We need a six-axis robot arm that works on a bench next to people, without a fence. The buyers are manufacturers that run the arms themselves, with their own fitters, and pay for every repair and lost shift. If a joint dies, their fitter should swap it at the cell with hand tools in under two hours. We plan on 4,000 arms a year.

It carries 5 kg at the tool face and reaches 850 mm from the base axis with the tool pointing down. Every joint does 180°/s and a full turn each way from zero. It comes back to a taught point within ±0.05 mm, and senses force at the tool in all six directions. If the power fails it holds its load, and the tool sinks no more than 20 mm. Complete with its 6 m lead and camera it stays under 25 kg. IP54, and ISO 10218-1 applies. The table is solid, with four M8 bolts and two 8 mm dowels on a 132 mm circle; keep the foot within 170 mm across. Tools fit ISO 9409-1-50-4-M6 and plug into an eight-pin M8 socket. Our existing control box gives 48 V, 570 W at most, and data, through that lead, which ends in a six-pole M23 connector.

One more thing: it carries a stereo depth camera, 90 x 25 x 25 mm, with a 1/4-20 thread in a long side, square to its lenses, and its own USB-C lead, looking the way the tool points. People will take hold of it when they guide the arm. Beside it, on the tool's axis, we want a removable blunt nose for pointing at things on the table. For making it, think of an ordinary robot builder: we machine, assemble and calibrate in house, and have regular suppliers for forgings, castings, sheet metal, mouldings, profiles, rubber, springs, coatings, circuit boards, motors, gears and bearings.

# The design

**1. What 5 kg asks of the joints**

The axes stand 425 mm (shoulder to elbow), 392.2 mm (elbow to wrist 1) and 99.7 mm (wrist 2's length) apart. Stretched level with the tool pointing down, the payload asks 5 x 9.81 x 0.917 = 45 N m of the shoulder. The arm's own weight adds an estimated 68, so I size for 113 N m. At wrist 1 the longest lever is √(99.7² + 99.6²) = 141 mm: 7 N m, or about 10 with the wrist's own weight. A tool under the camera's adapter sits 28.4 mm further out, at √(99.7² + 128²) = 162 mm: 8 N m, or about 11.

**2. Links that pass each other**

A fork with a bearing on each side is stiff, but its own cheeks stop it long before a full turn. I put each link on one side of its joint, on a crossed roller bearing. The upper tube runs 138 mm beside the base axis and the forearm 7 mm, which leaves 131 - 43 - 37 = 51 mm between the bare tubes.

**3. Two joint sizes**

One size for all six would mean one spare. But large gears and motors at the wrists add 3.76 kg at about 0.85 m, or 31 N m. The shoulder would then need 144 of its 150 N m before any heavier housing. So axes 1 to 3 share a large joint and axes 4 to 6 a small one.

| | Large | Wrist |
|---|---|---|
| Load, stretched | 113 N m | 11 N m |
| Gear, rated / peak | 67 / 150 N m | 7.8 / 28 N m |
| Motor torque at gear peak, 70% efficiency | 2.1 N m | 0.40 N m |
| Motor peak | 3.5 N m | 1.2 N m |

The gears are strain wave units with the toothed ring as output, 101:1. At 180°/s the motor turns 30 x 101 = 3,030 rpm; the two motors are rated for 3,200 and 3,800.

**4. Wires through the middle**

Slip rings wear, and the owner would pay for them. Outside cables snag over two turns of travel. So the supply and data wires run through hollow motor shafts and simply twist. A nylon liner keeps them off the fast shaft. The steepest twist is in the shoulder: 186 mm free length, 3.5 mm bundle. A full turn lays the outer strands at only 2π x 1.75 / 186, or 3.4°. Ties at both ends, or in the foot the clamped lead itself, keep the twist off the plugs. There are no end stops, so software limits protect the wires.

**5. Holding without power**

A brake that grips the output would need the full 113 N m. On the motor shaft it needs a hundredth of that. A spring drops a pin between the arms of a star wheel, and the star slips between lined washers: 2 x 0.35 x 160 N x 18 mm = 2.0 N m, or about 200 at the joint. That holds the load 1.8 times over and spares the gear a dead stop. It is above the gear's 150 N m peak, but under the 284 that the gear bears for a moment. A shim sets the slip torque.

**6. Position and touch**

A motor encoder alone can't see the gear wind up, so each output has its own 20-bit ring. One step is 2π / 2²⁰ x 917 = 0.0055 mm at the tool. Contact is inferred from motor current and both encoders. A second processor on each drive board checks them and can cut the gate drivers and brake supply. At the tool, a hub on three gauged spokes, 5 x 6 mm, measures all six directions. Twice the payload's weight at the tool face, 21.6 mm away, gives 2.1 N m. Even if one spoke took it all, that would be 2,100 / 30 = 70 MPa. Under the camera's adapter the tool is 50 mm away: 4.9 N m, or 164 MPa, a third of what 7075-T6 yields at.

**7. Seams a fitter can open**

From the foot to the forearm tube, the pieces meet in pairs of V-flanges, each pair drawn together by two like clamp halves and two M5 screws. At 4 kN a screw and 0.15 friction, the seam closes with π x 4 / tan(15° + 8.5°) = 29 kN. A large one opens only at about 29 kN x 42 mm / 2 = 610 N m. Bolted flanges need many more screws and room for a key.

The clamp takes 12 mm of radius outside the V. On a wrist of 38.5 mm radius that would push the pilot inside the gear's screw circle, so the wrists use a spigot and eight radial M3 screws. A dowel, or one screw out of step, lets each seam fit one way only.

**8. Keeping water and dust out**

Each moving seam has an O-ring in a PTFE slide ring, with the gear's lip seal behind it. Rubber rings cover the fixed seams, and foam seals caps and foot cover.

**9. Camera and nose**

An aluminium adapter bolts metal to metal on the tool face and takes the nose in an M20 x 1.5 thread. The camera's plastic collar sits round it, outside the nose's load path. The camera's lead stays outside, since it goes to another computer.

The adapter covers the tool face, and the owner would need a second adapter for each tool. So ours repeats the ISO pattern on its lower face, free once the nose is unscrewed. It is turned 22.5°, which leaves 1.5 mm of wall between its threads and pin hole and the heads of the adapter's own four screws.

The nose is 63 mm long and ends 5 mm below the camera case. At 48 mm the case would reach 10 mm below it and meet a flat table first. People guide the arm by the case, so two M4 screws hold it, 18 mm apart. On one, only a 2.2 mm ledge under the bracket's nose would keep it from turning.

**Making**

- Joint housings, 24,000 a year: die-cast A380, with the seats of gear and stator bored in one chucking. The walls are drafted, and stock is left where they are machined.
- Elbow bend: gravity die-cast A356, because its curved room needs a sand core.
- Foot, tubes, output flanges, end plates and tool mount: turned aluminium, as they are round and their fits matter.
- Clamp halves: 7075, turned as a ring and split.
- Motor shafts: 42CrMo4, with all running seats in one chucking.
- Caps and camera holder: moulded PC-ABS.
- Brake stars, brake plates, reader carriers and tie brackets: stamped.
- Bought: gears, frameless motors, bearings, solenoids, encoders, springs, seals and connectors.

**Assembly and service**

1. Build each joint as a module. Stator, gear and output flange go in from the output side.
2. Brake, encoder hub and drive board go in from the cap side, and come out again with no bond broken but thread locker.
3. Bolt the foot to a fixture that is open below. Clamp on the base, thread the lead and close the foot cover.
4. Build outward to the tool mount, tying the wires to the brackets in three of the ports before those seams close.
5. Fit the caps, calibrate, then add adapter, nose and camera.

To swap a large joint, the fitter props the arm beyond it, lifts the caps, unplugs the wires, cuts their ties, pulls the rubber rings aside and opens two clamps: four screws. A wrist joint has sixteen. Three kinds of joint cover the arm, as wrist 2 has a longer port.

**Check against the brief**

- 5 kg: met for short moves, 113 of 150 N m and 11 of 28. Missed for continuous work at full stretch, where both exceed the gears' ratings of 67 and 7.8. The controller keeps a cycle's mean within them. This stays open: do your cycles allow that, or must larger gears go into the shoulder and wrist 1?
- 850 mm reach, tool down: met, √(916.9² + 133.3²) = 927 mm.
- 180°/s: met by gear ratio and motor speed. Lifting 5 kg at full stretch that fast takes 113 x π / 0.7 = 507 W of the 570, and 10.6 A through the base board's 8 A fuse, so it is to be tested. Only 63 W is left for the motor's own heat and the other joints, so the controller slows such lifts to stay within 570 W, and there the 180°/s is missed. Will slower lifts do, or can your control box be made to give more? The fuse is a time-lag one, as a quick one might not bear 1.3 times its rating.
- Full turn each way: met by every joint alone. Missed in use at the elbow, as the links meet at about 165°, at the shoulder, where the table is in the way, and at wrist 1 while the tool points back at the forearm. With the camera on, wrist 2 can also swing it into wrist 1. The controller keeps all of these apart. While the camera's lead is on, it also bars full turns, as the lead would wind up, so every joint misses them; can you work with the shorter travel?
- ±0.05 mm: to be tested.
- Holding without power: met, with about 200 N m against 113, and in the wrists 2 x 0.35 x 33 N x 12 mm x 101 = 28 against 11. Sinking, from rest: the star may turn 60° before an arm meets the pin, 0.6° at the joint. Shoulder, elbow and wrist 1 together give about 17 mm at the longest reach, or 18 with the tool under the camera's adapter, plus what is lost while the pins drop; to be tested. Missed if the power fails while 5 kg is lowered at full stretch and speed: the payload alone brings 5 x 0.917² x π² / 2 = 21 J, and the brake has only 200 - 113 = 87 N m to spare, so it slips at least 0.24 rad, or 0.2 m at the tool. Must the 20 mm hold in motion too? Then the controller has to lower loads far more slowly.
- Six-direction force sensing: to be tested.
- Under 25 kg: met, 21.2 kg estimated with lead and camera.
- IP54 and ISO 10218-1: to be tested. The camera's case has an open hole for its plug, and neither it nor the USB coupler has a seal yet; both need one before the IP54 test.
- Joint swap in two hours: to be tested.
- Table and supply interfaces: met, with four M8 bolts and two 8 mm dowel holes on a 132 mm circle, and a six-pole M23 connector. Of the 170 mm allowed, the foot is 151 mm across, 153.5 over the lead's bush on one side.
- Tool interface: met, on the bare arm by the tool face and with the camera on by the adapter's lower face. There the tool sits 28 mm further out and turned 22.5°. The eight-pin M8 socket is in the tool mount's side, opposite the camera. On the camera's side the tool must stay within 50 mm of its axis, down to 58 mm below that face.
- Camera and nose: met. The nose ends 5 mm below the camera case, so it can touch a flat table squarely.

Other weak spots: the camera lead lies loose over the elbow and can snag, so a safe way for it is missed. It must be strapped to both tubes, with slack only at the joints. How much slack each joint needs follows from the travel that you settle, and has to be worked out and tried with the arm moving. Opening the foot cover means lifting the arm off its table.

The arm drawn below is still without these straps. We hold its release until they are made, the open tests are passed and you have settled the travel and the other questions above.

design.py (build123d, millimetres) builds the pieces and their assembly, and ends with product, the parts list, where each made piece names the folder of its shop programs. Its other words: bodies: what moves as one, the first standing still; joins: how the copies of a body hold; joints: a tree, each at 0 in the pose drawn; stops: copies that meet at the end of a range; couples: gears, screws, belts and cables; springs: their two ends; cables: drawn only; order: each copy with the way it comes from, and how far; show: about six seconds of the product at work; stands: false if it is held, hung or bolted down; mounted: what a wall, door or bench holds; beside: lies by the product; part_of: the larger machine; yearly: how many are made in a year; spec: the ratings, loads, sizes and flows of such a product; drives: what moves each axis; tools: tool points with their payload; harnesses: wires and cables with their ends, holds and runs, cut to length. Part 1 of 4:

FILE: design.py
"""Six-axis collaborative robot arm, 5 kg at 850 mm, with a wrist camera."""
import functools
import math

from build123d import *


# ---------------------------------------------------------------- axes and pose
SHOULDER_HEIGHT, UPPER_ARM, FOREARM = 162.5, 425, 392.2
WRIST_OFFSET, WRIST_LENGTH, TOOL_LENGTH = 133.3, 99.7, 99.6
UPPER_OFFSET, FOREARM_OFFSET = 138, 7  # the tubes' centre lines beside axis 1
ANGLES = {"base": 0, "shoulder": -116.5, "elbow": 134.5, "wrist 1": -109.5, "wrist 2": -91, "wrist 3": -2}  # from the controller's zero
TRAVEL, SPEED, RATIO = 360, 180, 101  # every joint turns 360 each way; the controller keeps the links from meeting, as the elbow's would at about 165

# ---------------------------------------------------------------- threads and fits
PITCH = {2: 0.4, 2.5: 0.45, 3: 0.5, 4: 0.7, 5: 0.8, 6: 1, 8: 1.25}
CLEARANCE = {2: 2.4, 2.5: 2.9, 3: 3.4, 4: 4.5, 5: 5.5, 6: 6.6, 8: 8.5}
CAP_HEAD = {2: (3.8, 1.5), 2.5: (4.5, 2), 3: (5.5, 2.5), 4: (7, 3), 5: (8.5, 4), 6: (10, 5), 8: (13, 6)}  # ISO 4762: head, key
PRESS, BOND, SLIP = 0.006, 0.025, 0.03  # on the radius: interference, glue line, clearance of a pilot
CENTRING = 0.004  # H6/h5 at the flange's pilot, and round reducer and end plate, which go into the warmed housing: the wave generator runs true within 0.02
BEARING_BOND, BEARING_PLAY, BEARING_FLOAT = 0.01, 0.003, 0.3  # round the outer rings: the top one is bonded and locates the shaft, the low one floats along it
HUB_PLAY = 0.01  # in the H6 bores of the wave generator, which is keyed and bonded, and of the encoder's hub
STOCK = 0.5  # left on die-cast and extruded faces that are machined

# ---------------------------------------------------------------- clamped seams
SEAM_HALF, BAND_HALF, CLAMP_HALF, CLAMP_GAP = 6.5, 6.2, 6.2, 1.5
V_TIP, V_FLANK = 3.2, 15  # a V-flange's thickness at its tip, and its flank angle
PILOT_HIGH, PILOT_WALL = 2, 1.3
DOWEL_D, DOWEL_DEPTH, DOWEL_ANGLE = 3, 2.5, 90  # one dowel clocks a seam; it stands half in the flange that has the pilot
DOWEL_SLOT = (3.05, 0.6, 3)  # its radial slot in the other flange: width, travel, depth
CLAMP_SEAT, CLAMP_POCKET, CLAMP_THREAD = 6, 8.8, 11
BAND_WALL, BAND_GRIP, WRIST_BAND_GRIP = 1.2, 0.8, 0.65  # a flat ring's height over its seat, and what it is stretched on a clamp and on a wrist's collar


class LARGE_SEAM:  # radii
    pilot, dowel, neck, bore, tip, groove, screw, clamp, outside = 39.5, 42, 42.5, 42.8, 45.3, 46.1, 51.3, 56.7, 57.5


class FOREARM_SEAM:
    pilot, dowel, neck, bore, tip, groove, screw, clamp, outside = 29, 32, 32.5, 32.9, 36, 36.8, 41.7, 47.3, 48


# ---------------------------------------------------------------- screwed wrist seams
SPIGOT_R, SPIGOT_LONG, COLLAR_R, COLLAR_LONG = 34, 7.5, 37.5, 7.5
SEAM_SCREW_AT, SEAM_SCREW_SEAT, SEAM_THREAD = 3.6, 35.7, 7.3  # from the seam face; radius under a plain head; thread depth
PLAIN_ANGLES, SEAM_KEY = [67.5 + 90 * k for k in range(4)], 7.5  # one sunk screw stands so far out of step, and the seam fits one way only
SUNK_ANGLES = [a - 45 + SEAM_KEY * (a == PLAIN_ANGLES[-1]) for a in PLAIN_ANGLES]
SUNK_HEAD, PLAIN_SEAT_D = 5.6, 6
MOUTH, SEAM_SEAL, SEAM_SEAL_AT = 1.4, (67.8, 1), 0.4  # the collar's chamfer is a triangular groove for an O-ring; the ring's bore as fitted, and its cord


# ---------------------------------------------------------------- the two joint sizes
# A joint's origin is where the port's axis (+X) meets its own (Z); the cap is at +Z, the output at -Z.
class LARGE:
    name, size = "Large", 25
    r, end, seam, port = 57.5, -66, -72.5, 65.5
    rim, rim_slope, top, top_slope, crown, edge, cap_draft, cap_wall = 37.5, 21, 61.5, 9, 900, 9, 1.5, 2.2
    post_r, posts = 50, {45: 25, 135: 15, 225: 15, 315: 25}  # angle: height of the standoff under the cap
    # casting
    room_r, deck, sleeve_r, lip, boss_r, boss_top, rib = 53.4, -14, 38.5, 2.5, 3.9, 0, 3
    window, port_ring_r = (24, -8, 24), 21
    # reducer
    gear_r, ring_r, teeth_r, roller, rollers = 55, 42.5, 31.7, 5, 40
    gear_out, gear_low, brim, gear_top, seat = -59, -48, -26, -23, -18
    screw, gear_circle, gear_screws, gear_screw_long, gear_thread = 4, 51, 12, 40, 11.5
    flange_circle, flange_screws, flange_screw_long, flange_seat = 37, 12, 16, -65.5
    flange_r, flange_pilot, slide_ring = 52, 32, (-66, -62.5)
    gear_dowel, flange_dowel_angle = 10, 0
    seal_bore, cord, seal_z, seal_groove = 101, 1.5, -64.3, (50.85, 2)
    brim_seal, flange_seal = (93, 46.75), (65, 32.85)  # the grease room's O-rings: bore, and the groove's mean radius
    # shaft and motor
    bore_r, low_bearing, top_bearing, top_bearing_z = 12.5, ("6806", 30, 42, 7), ("6807", 35, 47, 7), -27
    stator_r, gap_r, rotor_r, stack, overhang = 35, 25.5, 20, (-11, 7), 6
    key, keyway, key_z = (3, 10), (1.8, 1.4), -38  # DIN 6885 A: side and length; depths in shaft and hub
    # brake, encoders and board
    brake_r, brake_z, washer_r, star_t, star_root, star_tip, wave, circlip = 15, 8.5, 21, 1.5, 23, 32, 6.5, (14.3, 1.5, 3.5)
    # The star slips at 2 N m, 200 at the joint: 1.8 times what the loaded arm asks, and under the 284 that the gear bears for a moment.
    wave_sheet, wave_turns, wave_free, wave_force = 0.5, 4, 12.2, 160
    pin_at, pin_r, star_arm, nose, coil_r, coil_high, stroke = 30, 2.5, 6, (10, 1), 6.5, 18, 3
    plate_z, plate_t, plate_hole, plate_r = 21, 3, 23, 53.5
    code_ring, code_hub, track_r = (14, 22), (22, 27.6), 46.5
    reader, reader_size, reader_r = "iC-MU200", 7, 18.5  # the chip's centre lies between the code ring's two tracks
    pole, hall_rows = 2, 4  # the master track's pole width; the spacing of the chip's two rows of Hall sensors
    board_r, notch, wire_wall = 54, (22, 41), 1.3
    sockets = {"J1": (21, 42, 90), "J2": (23, 28, 180), "J3": (28, -27, 90), "J4": (-33, 18, 90), "J5": (34, -3, 90),  # shaft bus, port bus, motor, brake, encoder: x, y, turn
               "J6": (11, 46, 90), "J7": (24, 16, 0)}
    bus_pins, pairs = (2, 1), {"J1": "J6", "J2": "J7"}  # a bus has one plug for plus and ground, and one for its pair
    ties = {"J1": (0, 41), "J2": (37, 15)}  # the post that each bus is tied to before its plug
    fused, fuse = "J2", 8  # the bus socket that lies behind the board's fuse, and its amps
    lanes, plug_high, lead_down, motor_wires = (46.5, 6), 19, 1.6, ("AWG16", 8.2, 2.2)  # the wires' places in the notch
    loop = [(-8, 30, 52), (-7, 13, 51)]  # the slack of the shaft's bus lies in a bow under the cap
    free = {"motor": 88, "brake": 30, "encoder": 125, "port": 70, "J1": 27, "J2": 24, "J6": 19, "J7": 20}  # free lengths of the leads, and of each bus from its tie to its plug


class WRIST:
    name, size = "Wrist", 14
    r, end, seam, port = 38.5, -46, -47.5, 52.2
    rim, rim_slope, top, top_slope, crown, edge, cap_draft, cap_wall = 25, 23, 57.5, 0, 700, 9, 3, 2
    post_r, posts = 31, {60: 25, 180: 25, 300: 25}
    # casting
    room_r, deck, sleeve_r, lip, boss_r, boss_top, rib = 34.8, -13, 27.5, 2, 3.1, -3, 5
    window, port_ring_r = (18, -8, 20), 17
    # reducer
    gear_r, ring_r, teeth_r, roller, rollers = 35, 25, 17.8, 3, 36
    gear_out, gear_low, brim, gear_top, seat = -43.5, -36.5, -22.5, -20, -16.5
    screw, gear_circle, gear_screws, gear_screw_long, gear_thread = 3, 32, 9, 25, 7
    flange_circle, flange_screws, flange_screw_long, flange_seat = 22, 8, 10, -47.5
    flange_r, flange_pilot, slide_ring = 33.5, 18, (-46.2, -43.5)
    gear_dowel, flange_dowel_angle = 8, 22.5
    seal_bore, cord, seal_z, seal_groove = 65, 1, -45.2, (32.8, 1.5)
    brim_seal, flange_seal = (57, 28.75), (37, 18.85)
    # shaft and motor
    bore_r, low_bearing, top_bearing, top_bearing_z = 7.25, ("6803", 17, 26, 5), ("6704", 20, 27, 4), -22
    stator_r, gap_r, rotor_r, stack, overhang = 25, 17.5, 13, (-11, 3), 4.5
    key, keyway, key_z = (2, 8), (1.2, 1), -30
    # brake, encoders and board
    brake_r, brake_z, washer_r, star_t, star_root, star_tip, wave, circlip = 10, 4, 14, 1.2, 17, 24, 4.5, (9.5, 1.2, 2.6)
    wave_sheet, wave_turns, wave_free, wave_force = 0.25, 3, 9, 33  # the star slips at 0.28 N m, the gear's peak; the loaded wrist turns the shaft back with 0.1
    pin_at, pin_r, star_arm, nose, coil_r, coil_high, stroke = 22.5, 1.5, 4.5, (8, 0.75), 5.5, 16, 2.5
    plate_z, plate_t, plate_hole, plate_r = 14, 2, 16, 34.8
    code_ring, code_hub, track_r = (8, 15), (14.5, 19.7), 28.3
    reader, reader_size, reader_r = "iC-MU", 5, 11.25
    pole, hall_rows = 1.28, 3.6
    board_r, notch, wire_wall = 35, (16, 26.5), 1
    sockets = {"J1": (2, 29, 90), "J2": (13, 17, 0), "J3": (20.5, -15, 90), "J4": (-23, 10, 90), "J5": (19, -1, 90)}
    bus_pins, pairs = (1, 2, 3, 4), {}
    ties = {"J1": (1.5, 18.5), "J2": (22.5, 10.5)}
    fused, fuse = "J1", 4
    lanes, plug_high, lead_down, motor_wires = (30.5, 4.5), 17, 1.1, ("AWG20", 4.4, 1.5)
    loop = [(-7, 10, 47), (-12, 1, 49), (-6, -5, 47)]
    free = {"motor": 63, "brake": 25, "encoder": 100, "port": 60, "J1": 16, "J2": 16}


LONG_PORT = WRIST_OFFSET - FOREARM_OFFSET + WRIST.seam  # wrist 2's port face
BLEND, CROTCH = 0.45, 0.5  # the blend between barrel and port: its share of the radius on the flanks, its radius in the crotch
CORE_DRAFT, BOSS_DRAFT, PORT_DRAFT, POST_DRAFT, POST_HALF = 1.3, 2.2, 0.7, 1, 3.1
PORT_SPOKES, BARREL_WALL = (50, 125, 235, 310), 2.4
RIM_STEP, GASKET, GASKET_FITTED = 0.5, 3, 2  # the cap's lip overhangs the rim
BEAD_OUT, BEAD_HIGH, LIP_GAP, NOTCH_R, NOTCH_FLOOR = 1.7, 5, 0.4, 3.6, 2.2
SOLENOID_ANGLE, STAR_ARMS, PIN_SPRING, PIN_GAP, READER_ANGLE = 120, 6, 4.5, 0.8, 180
BOARD, BOARD_STANDOFF, BOARD_STUD, POST_THREAD = 1.6, 6, 8, 7
WASHER, WASHER_FLAT = 1, 0.9  # a flat on the shaft turns the friction washers and the encoder's hub
WAVES, WAVE_PRELOAD = 3.5, 0.25  # the brake spring's waves in a turn, and how far it is drawn into its seats
SHIM = 1  # under the wave spring; chosen from 0.1 to 2 so that the measured slip torque is within 5%
CODE_LAYER, CODE_PILOT, CODE_LIP, CODE_SCREW = 1, 0.7, 1, (2.5, 5)  # the code ring's thickness; its hub's pilot, the lip that seats on the shaft's end, and its set screw
CODE_PAIRS = 32  # pole pairs on the code ring's master track; its nonius track has one fewer
CAM_HUB, CAM_NOSE = 2.8, (0.9, 1.5)  # wall of the wave generator's hub, and wall and length of its end at the top bearing
FACE_CORD, FACE_GROOVE = 1, (1.5, 0.75)  # the grease room's O-rings are squeezed by a quarter
READER_HALF, READER_HIGH, READER_INSET, READER_PEG, READER_PEGS, CARRIER = 6, 4, 2, 2, 4, 0.5  # the output encoder's reader, and the thickness of its carrier
LEAD_HOLE, LEAD_CHANNEL, LEAD_RIB = 6, (12, 2), 12  # the way of its lead through the deck; cutter and depth of the channel beside the reducer
BRACKET_T, BRACKET_WIDE, BRACKET_NECK, BRACKET_LONG, BRACKET_SINK = 1, 7, (3.5, 3), 8, 0.6  # the tie bracket in a port, which lies in a groove of that rib
BRACKET_TOP, BRACKET_SCREW, BRACKET_LOW = -1.8, -11, -15  # from the port's axis
GEAR_DOWEL_ANGLE, GEAR_DOWEL_HOLE, FLANGE_DOWEL_DEPTH = 240, 3.1, 4
GEAR_LAND, GEAR_RELIEF = 6, 0.1  # the bore holds so much of the bearing's outer ring, and is eased below it
SLIDE_BEAD, SLIDE_GROOVE = (0.3, 1.4), (0.4, 1.5)  # the slide ring snaps into the housing: height, width
TIE_POST, TIE_POST_R, TIE_MOUNT, TIE_SLOT = 20, 3, 5, (3, 1.5)  # heights of the cable ties' posts and mounts, and their slot
SLEEVE_FLANGE, SLEEVE_RECESS, SLEEVE_LIP, SLEEVE_DRAFT = 1.3, 2.5, 2.5, 0.5
FUSED, ARMED = "+48V_FUSED", "+12V_ARMED"  # nets: the bus behind a board's fuse, and the switched supply of gate drivers and brake

# ---------------------------------------------------------------- foot
FOOT_R, FOOT_SKIRT, FOOT_CONE, FOOT_BORE, FOOT_ROOF = 75.5, 18, 81, 50, 72
FOOT_TOP = SHOULDER_HEIGHT + LARGE.seam
BOLT_CIRCLE, BOLT_ANGLES, BOLT_SEAT, BOLT_COUNTERBORE = 66, (45, 135, 225, 315), 15, 14  # four M8 on a 132 circle
POCKET_FLOOR, POCKET_R, POCKET_AT, POCKET_FLARE = 23, 8, 66.8, 55
FOOT_DOWEL_D, FOOT_DOWEL_DEPTH, FOOT_DOWEL_ANGLES = 8, 10, (90, 270)
COVER_R, COVER_RECESS, COVER_T, COVER_CIRCLE, COVER_ANGLES = 60, 3.5, 1.5, 56, (22.5, 112.5, 202.5, 292.5)
COVER_THREAD, EARTH_AT, EARTH_D = 8, (0, -30), 4
FOOT_GASKET, GASKET_STEP = 1.5, (53.5, 1)  # the cover's gasket, and radius and depth of its step
BUSH_GRIP, BUSH_LONG, BARB_AT, EAR_CLAMP = 0.25, 36, 25.3, (-35.3, -28.3)  # along the bush from its seat
LEAD_Z, LEAD_D, BUSH_D, BUSH_SEAT, BUSH_SPOT = 12.5, 11.5, 15, 74.5, 18
CONNECTOR_AT, CONNECTOR_TURN, CONNECTOR_R, PLUG_LONG, SOCKET_LONG = (238, 120), 24, 12, 80, 47
GLAND_LONG, COUPLING, KNURL = 14, (49, 73), 36  # the connector's back nuts, and its knurled coupling ring

# ---------------------------------------------------------------- tubes and bend
UPPER_TUBE_R, FOREARM_TUBE_R, FLARE_LAND, FLARE_BLEND = 43, 37, 2.5, 10
BEND_IN = UPPER_OFFSET - FOREARM_OFFSET + LARGE.seam  # the bend's two seam faces, from where the elbow's and the forearm's axes meet
BEND_OUT, BEND_WALL = 67.5, 4
FOREARM_END = FOREARM - WRIST.port
FOREARM_BORE, FOREARM_RECESS = 34, (BEND_OUT + 24, FOREARM_END - 6)  # the tube is bored out between its two thick ends
MOUNT_DEPTH = 60  # of the tie mounts from the tubes' ends

# ---------------------------------------------------------------- tool mount; z as in wrist 3, the socket at +X
TOOL_R, TOOL_END, TOOL_BORE, LEDGE, LEDGE_HOLE = 37.5, -91, 32.5, (-75, -71), 17
TOOL_REGISTER, TOOL_RECESS, TOOL_RECESS_DEPTH, TOOL_CIRCLE, TOOL_PIN, TOOL_STEP = 31.5, 15.75, 6.2, 25, 6, 6.5  # ISO 9409-1-50-4-M6
TOOL_THREAD, TOOL_PIN_DEPTH, TOOL_COUNTERSINK = 9.5, 8, 7
SENSOR_LOW, SENSOR_RIM, SENSOR_HUB, SENSOR_RELIEF, SPOKE, SPOKES, SPOKE_ROOT = -81, 25, 14, 0.5, 5, (90, 210, 330), 3.5
SENSOR_CIRCLE, SENSOR_ANGLES, HUB_CIRCLE, HUB_ANGLES, HUB_PILOT, HUB_THREAD = 29, range(30, 360, 60), 9.5, (0, 90, 180, 270), 5, 7.5
HUB_DOWELS, HUB_DOWEL_DEPTH = (45, 225), 5
TOOL_FLANGE_R, TOOL_SEAL_Z, TOOL_SEAL_GROOVE = 33.6, -87, (32.35, 2.65)
TOOL_BOARD_R, TOOL_BOARD_CIRCLE, TOOL_BOARD_ANGLES, TOOL_BOARD_SPACER = 29, 21.5, (105, 215, 325), 3.5
GAUGE_LEAD_AT, GAUGE_HOLE = (8.5, -8.5), 6
TOOL_TIE, TOOL_TIE_HALF = -5, 3  # the bus is tied down between two holes of the board
TOOL_SOCKETS = {"J1": (-24.5, 0, 90), "J2": (-11, -15, 90), "J3": (5, 16, 90)}  # bus, gauges, tool socket: x, y, turn
TOOL_NETS = ["ANALOG_0", "ANALOG_1", "INPUT_1", "INPUT_0", "+24V", "OUTPUT_1", "OUTPUT_0", "GND"]  # by pin of the M8 socket
GAUGE_NETS = ["+2V5", "GND", *(f"BRIDGE_{n}{side}" for n in range(6) for side in "PN")]
SOCKET_Z, SOCKET_FLAT, SOCKET_SPOT = -63, 35.5, 16  # the spot face takes a 10 mm socket wrench

# ---------------------------------------------------------------- camera holder; z as in wrist 3, the camera at +X
HOLDER_WALL, HOLDER_RIB, HEAD_SINK, NOSE_SINK = 2.5, 1.5, 2, 1.2
HOLDER_DRAFT = 1
COLLAR_TOP, COLLAR_LOW, HOLDER_HALF, HOLDER_SPLIT = -91.5, -TOOL_LENGTH - 9, 43.5, 20
TONGUE, TONGUE_HALF, NUT_PAD = 45.5, 38, 4.4
GUIDE, GUIDE_Z, GUIDE_THICK, GUIDE_HIGH = (23, 43), -105.3, 2.6, 2  # a wedge rib along each flank of the tongue sets the bracket's aim
FORK_SCREW, COLLAR_SCREW, COLLAR_THREAD = (36, -101), (-2, -103), 7.5
NOSE, NOSE_SCREW_Z, TAB_T, SLOT = 75.2, -108.5, 5.8, (57, 16, 54)
NOSE_SCREWS = (-9, 9)  # two, as people guide the arm by the case
CASE_TOP, CASE_SPLIT, CASE_WINDOW = -119, -158, (100, 38, -146, -134)  # the window's back, half width, floor and roof
CASE_BAR = (33, -139, -135.2)  # under the roof: half length, underside, top
CASE_UPPER = [(CASE_SPLIT, 68, 114, 69.5, 20), (-141, 68.8, 113.1, 68.6, 19.5), (-127, 70.5, 111, 67, 17.5), (CASE_TOP, 73, 107, 64.5, 14)]  # z, back, front, half length, corner
CASE_LOWER = [(CASE_SPLIT, 68, 114, 69.5, 20), (-171, 69, 113, 67, 20), (-181, 71.5, 110, 63, 17), (-186, 75, 106, 58, 13)]
HUMP_FRONT, HUMP_TOP, HUMP_HALF = 103, -107, 40
DIMPLE_AT, DIMPLE_R = (162.5, 118.8, -165), 81
CASE_GATE, BEZEL_GATE = ((69.3, y, CASE_SPLIT) for y in (0, 12))  # each half is relieved over the other's gate
CASE_SCREWS = [(109, y) for y in (-33, 0, 33)]
CAMERA, CAMERA_AT, CAMERA_SOCKET_Y = (25, 90, 25), (91, 0, -171), -18
TRIPOD, TRIPOD_SEAT, TRIPOD_SCREW = (6.35, 1.27, 9), 69.5, 15.9  # the camera's 1/4-20 UNC socket (ISO 1222): diameter, pitch, depth
USB_D, COUPLER_HALF, USB_WAY = 4.5, 36, [(58, CAMERA_SOCKET_Y, -167.5), (59, 0, -130)]
ADAPTER_R, ADAPTER_LOW, NECK_R, STUB_R, STUB_LOW, STUB_THREAD = 34, -128, 19, 24.5, -191, (20, 1.5, 29.5)
ADAPTER_TURN = 22.5  # the adapter's lower face repeats the tool flange's pattern, turned clear of its own screws
BOSS_R, BOSS_FLAT, ADAPTER_PILOT, ADAPTER_PIN_DEPTH = 29.7, 27.5, 4, 7  # the adapter's boss reaches through the collar to the tool flange

UP = (Align.CENTER, Align.CENTER, Align.MIN)
DOWN = (Align.CENTER, Align.CENTER, Align.MAX)
FLIP, ALONG_X = Rot(180, 0, 0), Rot(0, 90, 0)


# ================================================================ helpers
def tan(degrees):
    return math.tan(math.radians(degrees))


def polar(radius, angle):
    return radius * math.cos(math.radians(angle)), radius * math.sin(math.radians(angle))


def spaced(count):
    """Even angles that leave 0 free."""
    return [360 / count * (k + 0.5) for k in range(count)]


def circle_of(radius, angles, z, turn=Location()):
    return [Pos(*polar(radius, a), z) * turn for a in angles]


def radial(radius, angles, z):
    """Places whose z points outward."""
    return [Rot(0, 0, a) * Pos(radius, 0, z) * ALONG_X for a in angles]


def outline(profile):
    """Corners (r, z), (r, z, chamfer) or (r, z, -fillet) as points (r, z, centre of the arc that ends there)."""
    points = []
    for before, (r, z, *size), after in zip(profile[-1:] + profile[:-1], profile, profile[1:] + profile[:1]):
        if not size:
            points.append((r, z, None))
            continue
        at = Vector(r, z)
        a, b = ((Vector(*p[:2]) - at).normalized() for p in (before, after))
        half = math.radians(a.get_angle(b)) / 2
        reach = size[0] if size[0] > 0 else -size[0] / math.tan(half)
        centre = None if size[0] > 0 else tuple(at - (a + b).normalized() * size[0] / math.sin(half))[:2]
        points += [(*tuple(at + a * reach)[:2], None), (*tuple(at + b * reach)[:2], centre)]
    return points


def section_of(profile, plane=Plane.XZ):
    points = outline(profile)
    with BuildSketch(plane) as sketch:
        with BuildLine():
            for start, (r, z, centre) in zip(points[-1:] + points[:-1], points):
                if centre:
                    chord = (Vector(*start[:2]) + Vector(r, z)) / 2 - Vector(centre)
                    ThreePointArc(start[:2], Vector(centre) + chord.normalized() * math.dist(centre, (r, z)), (r, z))
                else:
                    Line(start[:2], (r, z))
        make_face()
    return sketch.sketch


def turned(profile):
    with BuildPart() as piece:
        revolve(section_of(profile), Axis.Z)
    return piece.part


def ring_profile(inner, outer, low, high, edge=None):
    return [(r, z, edge) if edge and r else (r, z) for r, z in ((inner, low), (outer, low), (outer, high), (inner, high))]


def ring(inner, outer, low, high, edge=None):
    return turned(ring_profile(inner, outer, low, high, edge))


def taper(radius, start, stop, draft):
    """A round core that narrows from start to stop."""
    return turned([(0, start), (radius, start), (radius - abs(stop - start) * tan(draft), stop), (0, stop)])


def drill_depth(d, depth):
    return depth + 3 * PITCH[d]


@functools.cache
def tapped(d, depth):
    """A blind tapped hole, down from z = 0."""
    core, deep = (d - PITCH[d]) / 2, drill_depth(d, depth)
    return turned([(0, 0.5), (d / 2, 0.5), (d / 2, -depth), (core, -depth), (core, -deep), (0, -deep - core * tan(20))])


def pilot_hole(d, depth):
    return round(d - 0.2, 2), depth + 0.6


def reamed(d, depth):
    """A blind H7 hole, down from z = 0."""
    drill, deep = pilot_hole(d, depth)
    return turned([(0, 0.5), (d / 2, 0.5), (d / 2, -depth), (drill / 2, -depth), (drill / 2, -deep), (0, -deep - drill / 2 * tan(20))])


def counterbored(d, depth, head, above):
    """A hole down from a screw's seat at z = 0, and the room for its head."""
    return turned([(0, above), (head / 2, above), (head / 2, 0), (d / 2, 0), (d / 2, -depth), (0, -depth)])


def at_each(places, shape):
    return [place * shape for place in places]


def slant(z, slope):
    return Plane(origin=(0, 0, z), x_dir=(1, 0, tan(slope)), z_dir=(-tan(slope), 0, 1))


# ================================================================ seams
def flank(seam, radius):
    return V_TIP + (seam.tip - radius) * tan(V_FLANK)


def v_flange(seam, face, way):
    """A clamp flange from its seam face back to the root of its neck; way: the side on which the piece lies."""
    return [(seam.tip, face, 0.3), (seam.tip, face + way * V_TIP), (seam.neck, face + way * flank(seam, seam.neck)), (seam.neck, face + way * SEAM_HALF)]


def male_flange(seam, face):
    """Pilot and clamp flange of a piece that lies below its seam face."""
    return [(seam.pilot - SLIP, face + PILOT_HIGH, 0.5), (seam.pilot - SLIP, face), *v_flange(seam, face, -1)]


def flange_waste(seam, face):
    """What the lathe takes off a cast boss to leave the male flange."""
    far, over = seam.outside + 5, face + PILOT_HIGH
    return turned([(0, over), *male_flange(seam, face), (far, face - SEAM_HALF), (far, over + 5), (0, over + 5)])


def dowel_place(seam, face, angle=DOWEL_ANGLE):
    return Rot(0, 0, angle) * Pos(seam.dowel, 0, face)


def dowel_hole(seam, face):
    return dowel_place(seam, face) * reamed(DOWEL_D, DOWEL_DEPTH)


def dowel_slot(place):
    wide, travel, deep = DOWEL_SLOT
    with BuildPart() as slot:
        with BuildSketch(Plane(place)):
            SlotCenterToCenter(travel, wide)
        extrude(amount=deep, both=True)
    return slot.part


def collar_holes(z):
    """A wrist seam's four countersunk and four counterbored holes."""
    hole, head = CLEARANCE[3] / 2, SUNK_HEAD / 2
    sunk = turned([(0, 0.2), (head + 0.3, 0.2), (hole, hole - head - 0.1), (hole, -5), (0, -5)])
    return at_each(radial(COLLAR_R, SUNK_ANGLES, z), sunk) + at_each(radial(SEAM_SCREW_SEAT, PLAIN_ANGLES, z), counterbored(2 * hole, 3, PLAIN_SEAT_D, 3))


def clamp_profile(seam):
    half = [(seam.clamp, CLAMP_HALF), (seam.bore, CLAMP_HALF), (seam.bore, flank(seam, seam.bore)), (seam.groove, flank(seam, seam.groove))]
    return half + [(r, -z) for r, z in half[::-1]]


def clamp_half(seam):
    """One end is tapped and the other has a pocket for the head, so that two like halves make a clamp.
    Its two pre-coated screws are drawn to 4 N m, 4 kN"""
    with BuildPart() as clamp:
        revolve(section_of(clamp_profile(seam)), Axis.Z, 180)
        split(bisect_by=Plane.XZ.offset(-CLAMP_GAP / 2), keep=Keep.BOTTOM)
        add(Pos(seam.screw, CLAMP_GAP / 2) * Rot(90, 0, 0) * tapped(5, CLAMP_THREAD), mode=Mode.SUBTRACT)
        with BuildSketch(Plane.XZ.offset(-CLAMP_SEAT)):
            with Locations((-seam.screw - 5, 0)):
                SlotCenterToCenter(10, CLAMP_POCKET)
        extrude(amount=-40, mode=Mode.SUBTRACT)
        with Locations(Pos(-seam.screw, CLAMP_SEAT) * Rot(-90, 0, 0)):
            Hole(CLEARANCE[5] / 2, CLAMP_SEAT)
    return clamp.part


def make_large_clamp_half():
    return clamp_half(LARGE_SEAM)


def make_forearm_clamp_half():
    return clamp_half(FOREARM_SEAM)


def make_clamp_foam(seam):  # seals the flanges' tips
    with BuildPart() as foam:
        revolve(section_of(ring_profile(seam.tip - 0.35, seam.groove, -2.5, 2.5)), Axis.Z, 180)
    return foam.part


def make_large_flat_ring():
    return ring(LARGE_SEAM.clamp - BAND_GRIP, LARGE_SEAM.clamp + BAND_WALL, -BAND_HALF, BAND_HALF)


def make_forearm_flat_ring():
    return ring(FOREARM_SEAM.clamp - BAND_GRIP, FOREARM_SEAM.clamp + BAND_WALL, -BAND_HALF, BAND_HALF)


def make_wrist_flat_ring():
    return ring(COLLAR_R - WRIST_BAND_GRIP, COLLAR_R + BAND_WALL, -COLLAR_LONG, 0)


# ================================================================ joint housings
def tee(r, low, high, port):
    """A barrel along Z and a port of the same radius along +X, joined by a blend that widens from the crotch to the flanks."""
    tip, corner, root = BLEND * r + CROTCH, r + CROTCH, math.sqrt(0.5)
    with BuildPart() as barrel:
        with Locations((0, 0, low)):
            Cylinder(r, high - low, align=UP, rotation=(0, 0, 180))
        extrude(section_of([(0, -tip), (2 * r, tip - 2 * corner), (2 * r, 2 * corner - tip), (0, tip)]), 2 * r, both=True, mode=Mode.SUBTRACT)
    with BuildPart() as branch:
        with BuildSketch(Plane(origin=(0, 0, 0), x_dir=(0, 0, -1), z_dir=(1, 0, 0))):
            Circle(r)
        extrude(amount=port)
        extrude(section_of([(tip, 0), (2 * corner - tip, 2 * r), (-1, 2 * r), (-1, -2 * r), (2 * corner - tip, -2 * r)]), 2 * r, both=True, mode=Mode.SUBTRACT)
    faces = [*barrel.faces().filter_by(GeomType.CYLINDER), *barrel.faces().filter_by(Axis.Z), *branch.faces().filter_by(GeomType.CYLINDER), *branch.faces().filter_by(Axis.X)]
    weights, middle = [[p * q for p in (1, root, 1)] for q in (1, root, 1)], tip * (1 - root)
    for y in (r, -r):
        for side in (1, -1):
            faces.append(Face.make_bezier_surface([[(a, v, side * b), (a, v, side * a), (b, v, side * a)] for a, b, v in ((r, corner, 0), (r, corner, y), (0, tip, y))], weights))
        arcs = [Edge.make_three_point_arc((0, y, side * tip), (middle, y, side * middle), (tip, y, 0)) for side in (1, -1)]
        faces.append(Face(Wire([Edge.make_line((0, y, -tip), (0, y, tip)), *arcs])))
    return Solid(Shell(faces))


def port_shoulder(j, port):
    return port - (SEAM_HALF if j is LARGE else COLLAR_LONG)


def rim_plane(j):
    return slant(j.rim + RIM_STEP, j.rim_slope)


@functools.cache
def motor_room(j):
    """The room under the cap, round the stator's sleeve, the screw bosses, the posts and their ribs"""
    sleeve_top, lip_r = j.stack[1] + j.lip, j.stator_r - 1 - STOCK
    with BuildPart() as room:
        add(taper(j.room_r, j.deck, j.r + 30, -CORE_DRAFT))
        fillet(room.edges().sort_by(Axis.Z)[0], 1)
        add(taper(j.sleeve_r, sleeve_top, j.deck - 1, -BOSS_DRAFT), mode=Mode.SUBTRACT)
        for angle in spaced(j.gear_screws):
            top, radius, half, draft = (j.plate_z + STOCK, j.post_r, POST_HALF, POST_DRAFT) if angle in j.posts else (j.boss_top, j.gear_circle, j.boss_r, BOSS_DRAFT)
            with BuildSketch(Plane.XY.offset(top).rotated((0, 0, angle))):
                with Locations((radius + 4, 0)):
                    SlotCenterToCenter(8, 2 * half)
            extrude(amount=top - j.deck + 1, dir=(0, 0, -1), taper=-draft, mode=Mode.SUBTRACT)
            crest = min(top - 1, sleeve_top - 0.5)
            foot = j.rib / 2 + (crest - j.deck + 1) * tan(BOSS_DRAFT)
            rib = [(-foot, j.deck - 1), (foot, j.deck - 1), (j.rib / 2, crest), (-j.rib / 2, crest)]
            extrude(section_of(rib, Plane.YZ.rotated((0, 0, angle)).offset(j.stator_r)), radius - j.stator_r, mode=Mode.SUBTRACT)
        add(taper(lip_r, sleeve_top, j.stack[1] - STOCK, 5))
    return room.part


@functools.cache
def gear_room(j):
    """The cored seats of reducer and stator"""
    mouth, seat, shoulder = j.end - STOCK, j.seat - STOCK, j.stack[1] - STOCK
    wide, narrow = j.gear_r - 0.25, j.stator_r - 0.25
    return turned([(0, mouth), (wide, mouth), (wide - (seat - mouth) * tan(CORE_DRAFT), seat, -1), (narrow, seat), (narrow - (shoulder - seat) * tan(CORE_DRAFT), shoulder), (0, shoulder)])


def bracket_seat(j):
    return j.r + 2.5 - BRACKET_SINK


@functools.cache
def port_room(j, port):
    """The pockets between the port's rings and spokes, and the wire window through the barrel"""
    large = j is LARGE
    mouth = port + STOCK + (PILOT_HIGH if large else 0)
    bore = LARGE_SEAM.pilot - PILOT_WALL if large else SPIGOT_R - STOCK
    ribs, floor = j.r + 3, 0.5 * j.r
    lean, narrowing = (ribs - floor) * tan(BOSS_DRAFT), (mouth - floor) * tan(PORT_DRAFT)
    with BuildPart() as room:
        add(ALONG_X * taper(bore, mouth, floor, PORT_DRAFT))
        if large:
            inner, outer, face = LARGE_SEAM.tip + 0.6, j.r - 3, port_shoulder(j, port) + STOCK
            add(ALONG_X * turned([(inner, face), (inner + narrowing, floor), (outer - narrowing, floor), (outer, face)]))
        add(ALONG_X * turned([(j.port_ring_r - 1, ribs), (j.port_ring_r - 1 - lean, floor), (j.port_ring_r + 1 + lean, floor), (j.port_ring_r + 1, ribs)]), mode=Mode.SUBTRACT)
        for angle in PORT_SPOKES:
            spoke = [(floor - 1, -1 - lean), (ribs - 0.5, -1), (ribs - 0.5, 1), (floor - 1, 1 + lean)]
            extrude(section_of(spoke, Plane.XY.rotated((angle, 0, 0)).offset(j.port_ring_r)), j.r, mode=Mode.SUBTRACT)
        half, groove, seat = LEAD_RIB / 2, BRACKET_WIDE / 2 + 0.15, bracket_seat(j)
        rib = [(floor - 1, half + lean), (ribs - 0.5, half), (ribs - 0.5, groove + 0.1), (seat, groove)]
        extrude(section_of([(x, -y) for x, y in rib] + rib[::-1], Plane.XY), 2 * j.r, dir=(0, 0, -1), mode=Mode.SUBTRACT)
        wall, high = j.room_r + BARREL_WALL, 1.5 * j.r
        barrel = [(0, -high), (j.r + 0.3, -high), (j.r + 0.3, j.seat), (wall, j.deck), (wall + (high - j.deck) * tan(CORE_DRAFT), high), (0, high)]
        add(Rot(0, 0, 180) * turned(barrel), mode=Mode.SUBTRACT)
        wide, low, high = j.window
        with BuildSketch(Plane.YZ.offset(ribs + 1)):
            with Locations((0, (low + high) / 2)):
                RectangleRounded(wide, high - low, 4)
        extrude(amount=ribs + 4 - j.room_r, dir=(-1, 0, 0), taper=3)
    return room.part


@functools.cache
def housing_skin(j, port):
    shoulder = port_shoulder(j, port)
    with BuildPart() as skin:
        add(tee(j.r, j.end - STOCK, j.r + 20, (shoulder if j is LARGE else port) + STOCK))
        split(bisect_by=rim_plane(j), keep=Keep.BOTTOM)
        if j is LARGE:
            add(ALONG_X * taper(LARGE_SEAM.tip + 0.6, shoulder + STOCK, port + PILOT_HIGH + STOCK, 1.8))
        else:  # the post on the deep side stands proud of the rim, inside the gasket
            add(taper(j.room_r, 0, j.plate_z + STOCK, POST_DRAFT))
    return skin.part


@functools.cache
def housing_casting(j, port):
    with BuildPart() as casting:
        add(housing_skin(j, port))
        for room in (gear_room(j), motor_room(j), port_room(j, port)):
            add(room, mode=Mode.SUBTRACT)
    return casting.part


def slide_groove(j):
    (deep, wide), mouth, floor = SLIDE_GROOVE, j.gear_r + 0.5, j.slide_ring[1]
    return [(mouth, floor - wide), (mouth + deep, floor - wide), (mouth + deep, floor), (j.gear_r + GEAR_RELIEF, floor)]


def housing_bore(j):
    """Seats of slide ring, reducer and stator, bored in one chucking"""
    groove, land, stator, lip = slide_groove(j), j.brim - GEAR_LAND, j.stator_r + BOND, j.stator_r - 1
    return [(j.r + 1, j.end), (groove[0][0], j.end, 0.3), *groove, (j.gear_r + GEAR_RELIEF, land - 1), (j.gear_r, land), (j.gear_r, j.seat), (stator, j.seat, 0.5),
            (stator, j.stack[1]), (lip, j.stack[1]), (lip, j.stack[1] + j.lip + 1)]


def lead_r(j):
    """Where the output encoder's lead rises through the deck."""
    return j.room_r + 0.6 - LEAD_HOLE / 2


def reader_low(j):
    return j.gear_low - CARRIER - READER_HIGH


def channel_r(j):
    """The centre of the round channel in which that lead passes the reducer."""
    cutter, deep = LEAD_CHANNEL
    return j.gear_r + deep - cutter / 2


def bracket_screw_place(j, out=0):
    return Pos(bracket_seat(j) + out, 0, BRACKET_SCREW) * ALONG_X


def gear_dowel_place(j, z):
    return Pos(*polar(j.gear_circle, GEAR_DOWEL_ANGLE), z)


def port_collar(port):
    """A wrist port's turned collar and its bore"""
    return ([(COLLAR_R - 1.5, port), (COLLAR_R, port, 0.3), (COLLAR_R, port - COLLAR_LONG), (WRIST.r + 1, port - COLLAR_LONG)],
            [(COLLAR_R - 1.5, port), (SPIGOT_R, port, MOUTH), (SPIGOT_R, port - SPIGOT_LONG - 0.5), (SPIGOT_R - 2, port - SPIGOT_LONG - 0.5)])


def housing(j, port):
    bore = housing_bore(j)
    with BuildPart() as body:
        add(housing_casting(j, port))
        revolve(section_of([(0, j.end - 2), (j.r + 1, j.end - 2), *bore, (0, bore[-1][1])]), Axis.Z, mode=Mode.SUBTRACT)
        add(at_each(circle_of(j.gear_circle, spaced(j.gear_screws), j.seat, FLIP), tapped(j.screw, j.gear_thread)), mode=Mode.SUBTRACT)
        add(Pos(lead_r(j), 0) * ring(0, LEAD_HOLE / 2, j.seat - 1, j.deck + 1.5), mode=Mode.SUBTRACT)
        add(Pos(channel_r(j), 0) * ring(0, LEAD_CHANNEL[0] / 2, reader_low(j), j.seat), mode=Mode.SUBTRACT)
        add(bracket_screw_place(j) * ring(0, 1.5, -POST_THREAD, 1), mode=Mode.SUBTRACT)
        add(gear_dowel_place(j, 0) * ring(0, GEAR_DOWEL_HOLE / 2, j.seat - 1, j.deck + 1.5), mode=Mode.SUBTRACT)
        add(ring(0, j.plate_r + 0.3, j.plate_z, j.plate_z + 2), mode=Mode.SUBTRACT)
        add(at_each(circle_of(j.post_r, j.posts, j.plate_z), tapped(3, POST_THREAD)), mode=Mode.SUBTRACT)
        if j is LARGE:
            add(ALONG_X * flange_waste(LARGE_SEAM, port), mode=Mode.SUBTRACT)
            add(ALONG_X * dowel_hole(LARGE_SEAM, port), mode=Mode.SUBTRACT)
        else:
            outside, inside = port_collar(port)
            add(ALONG_X * turned([(0, port + 2), (0, inside[-1][1]), *inside[:0:-1], *outside[1:], (j.r + 1, port + 2)]), mode=Mode.SUBTRACT)
            add([ALONG_X * hole for hole in collar_holes(port - SEAM_SCREW_AT)], mode=Mode.SUBTRACT)
    return body.part


def make_large_housing():
    return housing(LARGE, LARGE.port)


def make_wrist_housing():
    return housing(WRIST, WRIST.port)


def make_long_wrist_housing():
    return housing(WRIST, LONG_PORT)


# ================================================================ caps
def cap_cone(j, radius, draft):
    """A drafted round body that has this radius all round the slanted rim."""
    return Pos(j.r * tan(j.rim_slope) * tan(draft), 0) * taper(radius + j.rim * tan(draft), 0, j.top + 25, draft)


def cap_dome(j, inset):
    reach = j.r + 10
    sag = reach ** 2 / (2 * j.crown)
    with BuildPart() as above:
        with BuildSketch(Plane.XZ):
            with BuildLine():
                Bezier((0, 0), (reach / 2, 0), (reach, -sag))
                Polyline((reach, -sag), (reach + 10, 50), (0, 50), (0, 0))
            make_face()
        revolve()
    with BuildPart() as dome:
        add(cap_cone(j, j.r + 0.4 - inset, j.cap_draft))
        add(slant(j.top, j.top_slope).offset(-inset).location * above.part, mode=Mode.SUBTRACT)
        fillet(dome.faces().sort_by(Axis.Z)[-1].edges().sort_by(SortBy.LENGTH)[-1], j.edge - inset)
    return dome.part


def board_z(j):
    return j.plate_z + j.plate_t + BOARD_STANDOFF


def cap_seat(j, angle):
    return board_z(j) + BOARD + j.posts[angle] + NOTCH_FLOOR


def screw_notch(j, angle, radius, floor):
    with BuildPart() as notch:
        with BuildSketch(Plane.XY.offset(floor).rotated((0, 0, angle))):
            with Locations((j.post_r + 7, 0)):
                SlotCenterToCenter(14, 2 * radius)
        extrude(amount=20, taper=-5)
    return notch.part


@functools.cache
def cap_outside(j):
    with BuildPart() as bead:
        add(cap_cone(j, j.r + BEAD_OUT, 2))
        split(bisect_by=slant(j.rim + BEAD_HIGH, j.rim_slope), keep=Keep.BOTTOM)
        fillet(bead.faces().sort_by(Axis.Z)[-1].edges(), 1.2)
    with BuildPart() as panels:  # a rib under the deep side's screw, and a raised panel beside it
        if j is WRIST:
            for angle, half, top in ((180, 5, 47), (153, 8, 35)):
                extrude(section_of([(-half - 0.8, 0), (half + 0.8, 0), (half, top), (-half, top)], Plane.YZ.rotated((0, 0, angle)).offset(j.r - 6)), 10)
            add(cap_cone(j, j.r + 0.9, j.cap_draft), mode=Mode.INTERSECT)
    with BuildPart() as outside:
        add(cap_dome(j, 0))
        add([bead.part, panels.part] if j is WRIST else bead.part)
        split(bisect_by=slant(j.rim, j.rim_slope), keep=Keep.TOP)
        add([screw_notch(j, angle, NOTCH_R, cap_seat(j, angle)) for angle in j.posts], mode=Mode.SUBTRACT)
    return outside.part


@functools.cache
def cap_inside(j):
    with BuildPart() as inside:
        add(cap_cone(j, j.r + LIP_GAP, 2))
        split(bisect_by=rim_plane(j).offset(GASKET_FITTED), keep=Keep.BOTTOM)
        add(cap_dome(j, j.cap_wall))
        for angle in j.posts:
            seat = cap_seat(j, angle)
            add(screw_notch(j, angle, NOTCH_R + 1.5, seat - NOTCH_FLOOR) & cap_cone(j, j.r - 1, j.cap_draft), mode=Mode.SUBTRACT)
            add(Pos(polar(j.post_r, angle)) * taper(CLEARANCE[3] / 2 + 0.1, seat - NOTCH_FLOOR - 1, seat, 1.5))
    return inside.part


def cap(j):
    with BuildPart() as shell:
        add(cap_outside(j))
        add(cap_inside(j), mode=Mode.SUBTRACT)
    return shell.part


def make_large_cap():
    return cap(LARGE)


def make_wrist_cap():
    return cap(WRIST)


def gasket(j):
    stretch = math.hypot(1, tan(j.rim_slope))
    with BuildPart() as seal:
        with BuildSketch():
            Ellipse((j.r + 0.3) * stretch, j.r + 0.3)
            Ellipse((j.r - 3) * stretch, j.r - 3, mode=Mode.SUBTRACT)
        extrude(amount=GASKET)
    return seal.part


def make_large_cap_gasket():
    return gasket(LARGE)


def make_wrist_cap_gasket():
    return gasket(WRIST)


# ================================================================ made pieces inside a joint
def flange_angles(j):
    return spaced(j.flange_screws) if j is LARGE else range(0, 360, 360 // j.flange_screws)


def flange_dowel_place(j):
    return Pos(*polar(j.flange_circle, j.flange_dowel_angle), j.gear_out)


def sleeve_seat(j):
    return j.gear_out - j.low_bearing[3] - SLEEVE_RECESS


def seal_groove(j):
    root, wide = j.seal_groove
    return [(r, j.seal_z + side * wide / 2) for r, side in ((j.flange_r, -1), (root, -1), (root, 1), (j.flange_r, 1))]


def face_groove(seal, z):
    wide, deep = FACE_GROOVE
    return ring(seal[1] - wide / 2, seal[1] + wide / 2, z - deep, z + deep)


def output_flange_profile(j):
    top, pocket, floor = j.gear_out, j.low_bearing[2] / 2 + BEARING_PLAY, j.gear_out - j.low_bearing[3] - BEARING_FLOAT
    hole, recess, pilot = j.bore_r - 0.2, j.seam + PILOT_HIGH + 0.2, j.flange_pilot - CENTRING
    if j is LARGE:
        outside = [(hole, recess), (LARGE_SEAM.pilot, recess), (LARGE_SEAM.pilot, j.seam, 0.4), *v_flange(LARGE_SEAM, j.seam, 1), (j.flange_r, j.end)]
    else:
        tip, rim = j.seam - SPIGOT_LONG, j.r - 0.3
        outside = [(hole, tip + 2), (27, tip + 2), (27, tip), (SPIGOT_R - SLIP, tip, 0.6), (SPIGOT_R - SLIP, j.seam), (rim, j.seam), (rim, j.end - 0.4), (j.flange_r, j.end - 0.4)]
    return [*outside, *seal_groove(j), (j.flange_r, top, 0.6), (pilot, top), (pilot, top + 1.2, 0.3), (pocket, top + 1.2, 0.5), (pocket, floor), (pocket - 1, floor),
            (pocket - 1, sleeve_seat(j)), (hole, sleeve_seat(j))]


def output_flange(j):
    with BuildPart() as flange:
        revolve(section_of(output_flange_profile(j)), Axis.Z)
        seats = circle_of(j.flange_circle, flange_angles(j), j.flange_seat, FLIP)
        add(at_each(seats, counterbored(CLEARANCE[j.screw], 12, CAP_HEAD[j.screw][0] + 0.5, 12)), mode=Mode.SUBTRACT)
        add(flange_dowel_place(j) * reamed(DOWEL_D, FLANGE_DOWEL_DEPTH), mode=Mode.SUBTRACT)
        add(face_groove(j.flange_seal, j.gear_out), mode=Mode.SUBTRACT)
        if j is LARGE:
            add(dowel_slot(dowel_place(LARGE_SEAM, j.seam)), mode=Mode.SUBTRACT)
        else:
            add(at_each(radial(SPIGOT_R, SUNK_ANGLES + PLAIN_ANGLES, j.seam - SEAM_SCREW_AT), tapped(3, SEAM_THREAD)), mode=Mode.SUBTRACT)
    return flange.part


def make_large_output_flange():
    return output_flange(LARGE)


def make_wrist_output_flange():
    return output_flange(WRIST)


def end_plate_profile(j):
    pocket, low, lip = j.top_bearing[2] / 2 + BEARING_BOND, j.top_bearing_z, j.top_bearing_z + j.top_bearing[3]
    hub, rim = pocket + 2.5, j.gear_r - CENTRING
    return [(pocket, low, 0.4), (hub, low, 0.4), (hub, j.gear_top), (rim, j.gear_top, 0.3), (rim, j.seat, 0.6), (pocket - 1.2, j.seat), (pocket - 1.2, lip), (pocket, lip)]


def lead_notch(j, inset=0):
    """Where the output encoder's lead crosses the end plate, outside its seal, as corners (x, y, -radius)."""
    floor, outside, half, corner = lead_r(j) - 2 + inset, j.gear_r + 4, LEAD_HOLE / 2 - inset, inset - 1.5
    return [(outside, half), (floor, half, corner), (floor, -half, corner), (outside, -half)]


def gear_holes(j):
    return at_each(circle_of(j.gear_circle, spaced(j.gear_screws), 0), ring(0, CLEARANCE[j.screw] / 2, j.gear_low - 1, j.seat + 1))


def end_plate(j):
    with BuildPart() as plate:
        revolve(section_of(end_plate_profile(j)), Axis.Z)
        add([*gear_holes(j), face_groove(j.brim_seal, j.gear_top)], mode=Mode.SUBTRACT)
        extrude(section_of(lead_notch(j), Plane.XY.offset(j.gear_top)), j.seat - j.gear_top, mode=Mode.SUBTRACT)
        add(gear_dowel_place(j, 0) * ring(0, DOWEL_D / 2, j.gear_top, j.seat), mode=Mode.SUBTRACT)
    return plate.part


def make_large_end_plate():
    return end_plate(LARGE)


def make_wrist_end_plate():
    return end_plate(WRIST)


def star_z(j):
    return j.brake_z + SHIM + j.wave + WASHER


def circlip_z(j):
    return star_z(j) + j.star_t + WASHER


def washer_places(j):
    """Under and over the star."""
    return [Pos(0, 0, z) for z in (star_z(j) - WASHER, circlip_z(j) - WASHER)]

def shaft_profile(j):
    """From below: seats of the low bearing, the wave generator, the top bearing, the rotor, the brake, and the encoder's hub."""
    low, shoulder, groove = j.gear_out - j.low_bearing[3], j.top_bearing_z + j.top_bearing[3], circlip_z(j) + j.circlip[1]
    first, second, rotor, collar = j.low_bearing[1] / 2 + PRESS, j.top_bearing[1] / 2 + PRESS, j.rotor_r - BOND, j.rotor_r + 1
    cam, brake, abutment = j.top_bearing[1] / 2 - HUB_PLAY, j.brake_r - HUB_PLAY, second + 0.15 * (j.top_bearing[2] - j.top_bearing[1])
    slot, end = j.circlip[1] + 0.1, j.code_hub[1] - CODE_LIP
    return [(j.bore_r, low, 0.3), (first, low, 0.4), (first, j.gear_out), (cam, j.gear_out, 0.5), (cam, j.top_bearing_z), (second, j.top_bearing_z), (second, shoulder),
            (abutment, shoulder), (abutment, shoulder + 2.5), (rotor, shoulder + 5), (rotor, j.stack[1]), (collar, j.stack[1]), (collar, j.brake_z), (brake, j.brake_z),
            (brake, groove - slot), (j.circlip[0], groove - slot), (j.circlip[0], groove), (brake, groove), (brake, end, 0.4), (j.bore_r, end, 0.3)]


def key_place(j):
    """On the floor of the shaft's keyway, with z pointing outward."""
    return Pos(j.top_bearing[1] / 2 - j.keyway[0], 0, j.key_z) * ALONG_X


def motor_shaft(j):
    with BuildPart() as shaft:
        revolve(section_of(shaft_profile(j)), Axis.Z)
        with Locations((WASHER_FLAT - j.brake_r - 5, 0, j.brake_z)):
            Box(10, 20, 20, align=UP, mode=Mode.SUBTRACT)
        with BuildSketch(Plane(key_place(j))):
            SlotOverall(j.key[1], j.key[0])
        extrude(amount=j.key[0], mode=Mode.SUBTRACT)
    return shaft.part


def make_large_motor_shaft():
    return motor_shaft(LARGE)


def make_wrist_motor_shaft():
    return motor_shaft(WRIST)


def code_hub_profile(j):
    """Its lip seats on the shaft's end, which sets the air gap; the code ring is bonded round its pilot."""
    (pilot, outside), (low, high), hole = j.code_ring, j.code_hub, j.bore_r - 0.25
    return [(j.brake_r, low, 0.3), (outside, low, 0.3), (outside, high), (pilot - BOND, high), (pilot - BOND, high + CODE_PILOT, 0.3), (hole, high + CODE_PILOT),
            (hole, high - CODE_LIP), (j.brake_r, high - CODE_LIP)]


def code_screw_place(j, radius):
    return radial(radius, [180], sum(j.code_hub) / 2)[0]


def encoder_hub(j):
    with BuildPart() as hub:
        revolve(section_of(code_hub_profile(j)), Axis.Z)
        add(code_screw_place(j, 0) * ring(0, CODE_SCREW[0] / 2, j.brake_r - 0.5, j.code_ring[1] + 1), mode=Mode.SUBTRACT)
    return hub.part


def make_large_encoder_hub():
    return encoder_hub(LARGE)


def make_wrist_encoder_hub():
    return encoder_hub(WRIST)


def reader_pegs(j):
    return [((j.track_r + j.gear_r - READER_INSET) / 2, side * READER_PEGS) for side in (-1, 1)]


def carrier_screws(j):
    return [polar(j.gear_circle, side * spaced(j.gear_screws)[0]) for side in (-1, 1)]


def reader_carrier(j):
    """It lies on the reducer's outer ring, under the heads of two of its screws."""
    inner, outer, reach = j.track_r + 0.3, j.gear_r - 0.1, spaced(j.gear_screws)[0] + 1
    with BuildPart() as carrier:
        with BuildSketch():
            SlotArc(Edge.make_three_point_arc(*(polar((inner + outer) / 2, angle) for angle in (-reach, 0, reach))), outer - inner)
            with Locations(carrier_screws(j)):
                Circle(j.screw / 2 + 0.1, mode=Mode.SUBTRACT)
            with Locations(reader_pegs(j)):
                Circle(READER_PEG / 2, mode=Mode.SUBTRACT)
        extrude(amount=CARRIER)
    return carrier.part


def make_large_reader_carrier():
    return reader_carrier(LARGE)


def make_wrist_reader_carrier():
    return reader_carrier(WRIST)


def bracket_tie():
    """The middle of the neck in the bracket's tongue, from the face that it is screwed to."""
    return BRACKET_T - BRACKET_LONG + 1.5 * BRACKET_T + BRACKET_NECK[1] / 2


def make_tie_bracket():
    """Its tongue reaches in through a port's window; the bus is tied round its neck, on the axis of the joint that twists it."""
    t, tip, (wide, long) = BRACKET_T, BRACKET_T - BRACKET_LONG, BRACKET_NECK
    with BuildPart() as bracket:
        extrude(section_of([(0, BRACKET_LOW), (t, BRACKET_LOW), (t, BRACKET_TOP, -2 * t), (tip, BRACKET_TOP), (tip, BRACKET_TOP - t), (0, BRACKET_TOP - t, -t)]), BRACKET_WIDE / 2, both=True)
        with BuildSketch(Plane.XY.offset(BRACKET_TOP)):
            with Locations([(bracket_tie(), side * BRACKET_WIDE / 2) for side in (-1, 1)]):
                RectangleRounded(long, BRACKET_WIDE - wide, t / 2)
        extrude(amount=-t, mode=Mode.SUBTRACT)
        with Locations(Pos(t, 0, BRACKET_SCREW) * ALONG_X):
            Hole(CLEARANCE[3] / 2, t)
    return bracket.part


def star_outline(j):
    """The brake star's corners (x, y, -radius)."""
    half, points = j.star_arm / 2, []
    for angle in spaced(STAR_ARMS):
        for r, side in ((j.star_root, -1), (j.star_tip, -1), (j.star_tip, 1), (j.star_root, 1)):
            points.append((*tuple(Vector(r, side * half).rotate(Axis.Z, angle))[:2], -1))
    return points


def brake_star(j):
    with BuildPart() as star:
        extrude(section_of(star_outline(j), Plane.XY), j.star_t)
        Cylinder(j.brake_r + 0.1, 10, mode=Mode.SUBTRACT)
    return star.part


def make_large_brake_star():
    return brake_star(LARGE)


def make_wrist_brake_star():
    return brake_star(WRIST)


def notched_disc(j, radius):
    """A disc with a notch for the wires at the port's side."""
    with BuildSketch() as disc:
        Circle(radius)
        with Locations((j.notch[1] + 15, 0)):
            RectangleRounded(30, j.notch[0], 3, mode=Mode.SUBTRACT)
    return disc.sketch


def brake_plate(j):
    with BuildPart() as plate:
        with BuildSketch() as blank:
            add(notched_disc(j, j.plate_r))
            with Locations([Rot(0, 0, angle) * Pos(j.post_r + 5, 0) for angle in j.posts]):
                SlotCenterToCenter(10, CLEARANCE[3], mode=Mode.SUBTRACT)
            fillet([v for v in blank.vertices() if abs(math.hypot(v.X, v.Y) - j.plate_r) < 0.01], 1.3)
            Circle(j.plate_hole, mode=Mode.SUBTRACT)
            with Locations(polar(j.pin_at, SOLENOID_ANGLE)):
                Circle(j.nose[0] / 2, mode=Mode.SUBTRACT)
        extrude(amount=j.plate_t)
    return plate.part


def make_large_brake_plate():
    return brake_plate(LARGE)


def make_wrist_brake_plate():
    return brake_plate(WRIST)


def sleeve_top(j):
    return board_z(j) + BOARD + 1.5


def sleeve_profile(j):
    """A liner that turns with the output and keeps the wires off the fast shaft and the flange's edge; both its mouths are rounded."""
    seat, top, root = sleeve_seat(j), sleeve_top(j), j.bore_r - 0.5
    tip, brim = root - (top - seat) * tan(SLEEVE_DRAFT), j.low_bearing[2] / 2 - 1 - 2 * BOND
    return [(root - j.wire_wall, seat - SLEEVE_LIP, -0.8), (root, seat - SLEEVE_LIP), (root, seat), (brim, seat), (brim, seat + SLEEVE_FLANGE), (root, seat + SLEEVE_FLANGE, -0.4), (tip, top), (tip - j.wire_wall, top, -0.8)]


def make_large_wire_sleeve():
    return turned(sleeve_profile(LARGE))


def make_wrist_wire_sleeve():
    return turned(sleeve_profile(WRIST))


def slide_ring_profile(j):
    """The bead keeps it in, and the O-ring in its bore keeps it spread against the housing when it is cold."""
    bore, outside, (low, high), (bead, wide) = j.flange_r + 0.1, j.gear_r + 0.545, j.slide_ring, SLIDE_BEAD
    return [(bore, low, 0.3), (outside, low), (outside, high - wide), (outside + bead, high - wide), (outside + bead, high, 0.5), (bore, high)]


def make_large_slide_ring():
    return turned(slide_ring_profile(LARGE))


def make_wrist_slide_ring():
    return turned(slide_ring_profile(WRIST))


def drive_board(j):
    with BuildPart() as board:
        with BuildSketch():
            add(notched_disc(j, j.board_r))
            Circle(j.bore_r - 0.25, mode=Mode.SUBTRACT)
            with Locations(polar(j.pin_at, SOLENOID_ANGLE)):
                Circle(j.coil_r + 0.5, mode=Mode.SUBTRACT)
            with Locations([*(polar(j.post_r, angle) for angle in j.posts), *j.ties.values()]):
                Circle(1.6, mode=Mode.SUBTRACT)
        extrude(amount=BOARD)
    return board.part


def make_large_drive_board():
    return drive_board(LARGE)


def make_wrist_drive_board():
    return drive_board(WRIST)


# ================================================================ bought pieces inside a joint
def race_centre(j):
    return j.ring_r + 0.2, j.brim - 1.5 * j.roller - 0.5


def raceway(j):
    (r, z), reach = race_centre(j), j.roller * math.sqrt(0.5) + 0.03
    return section_of([(r - reach, z), (r, z - reach), (r + reach, z), (r, z + reach)])
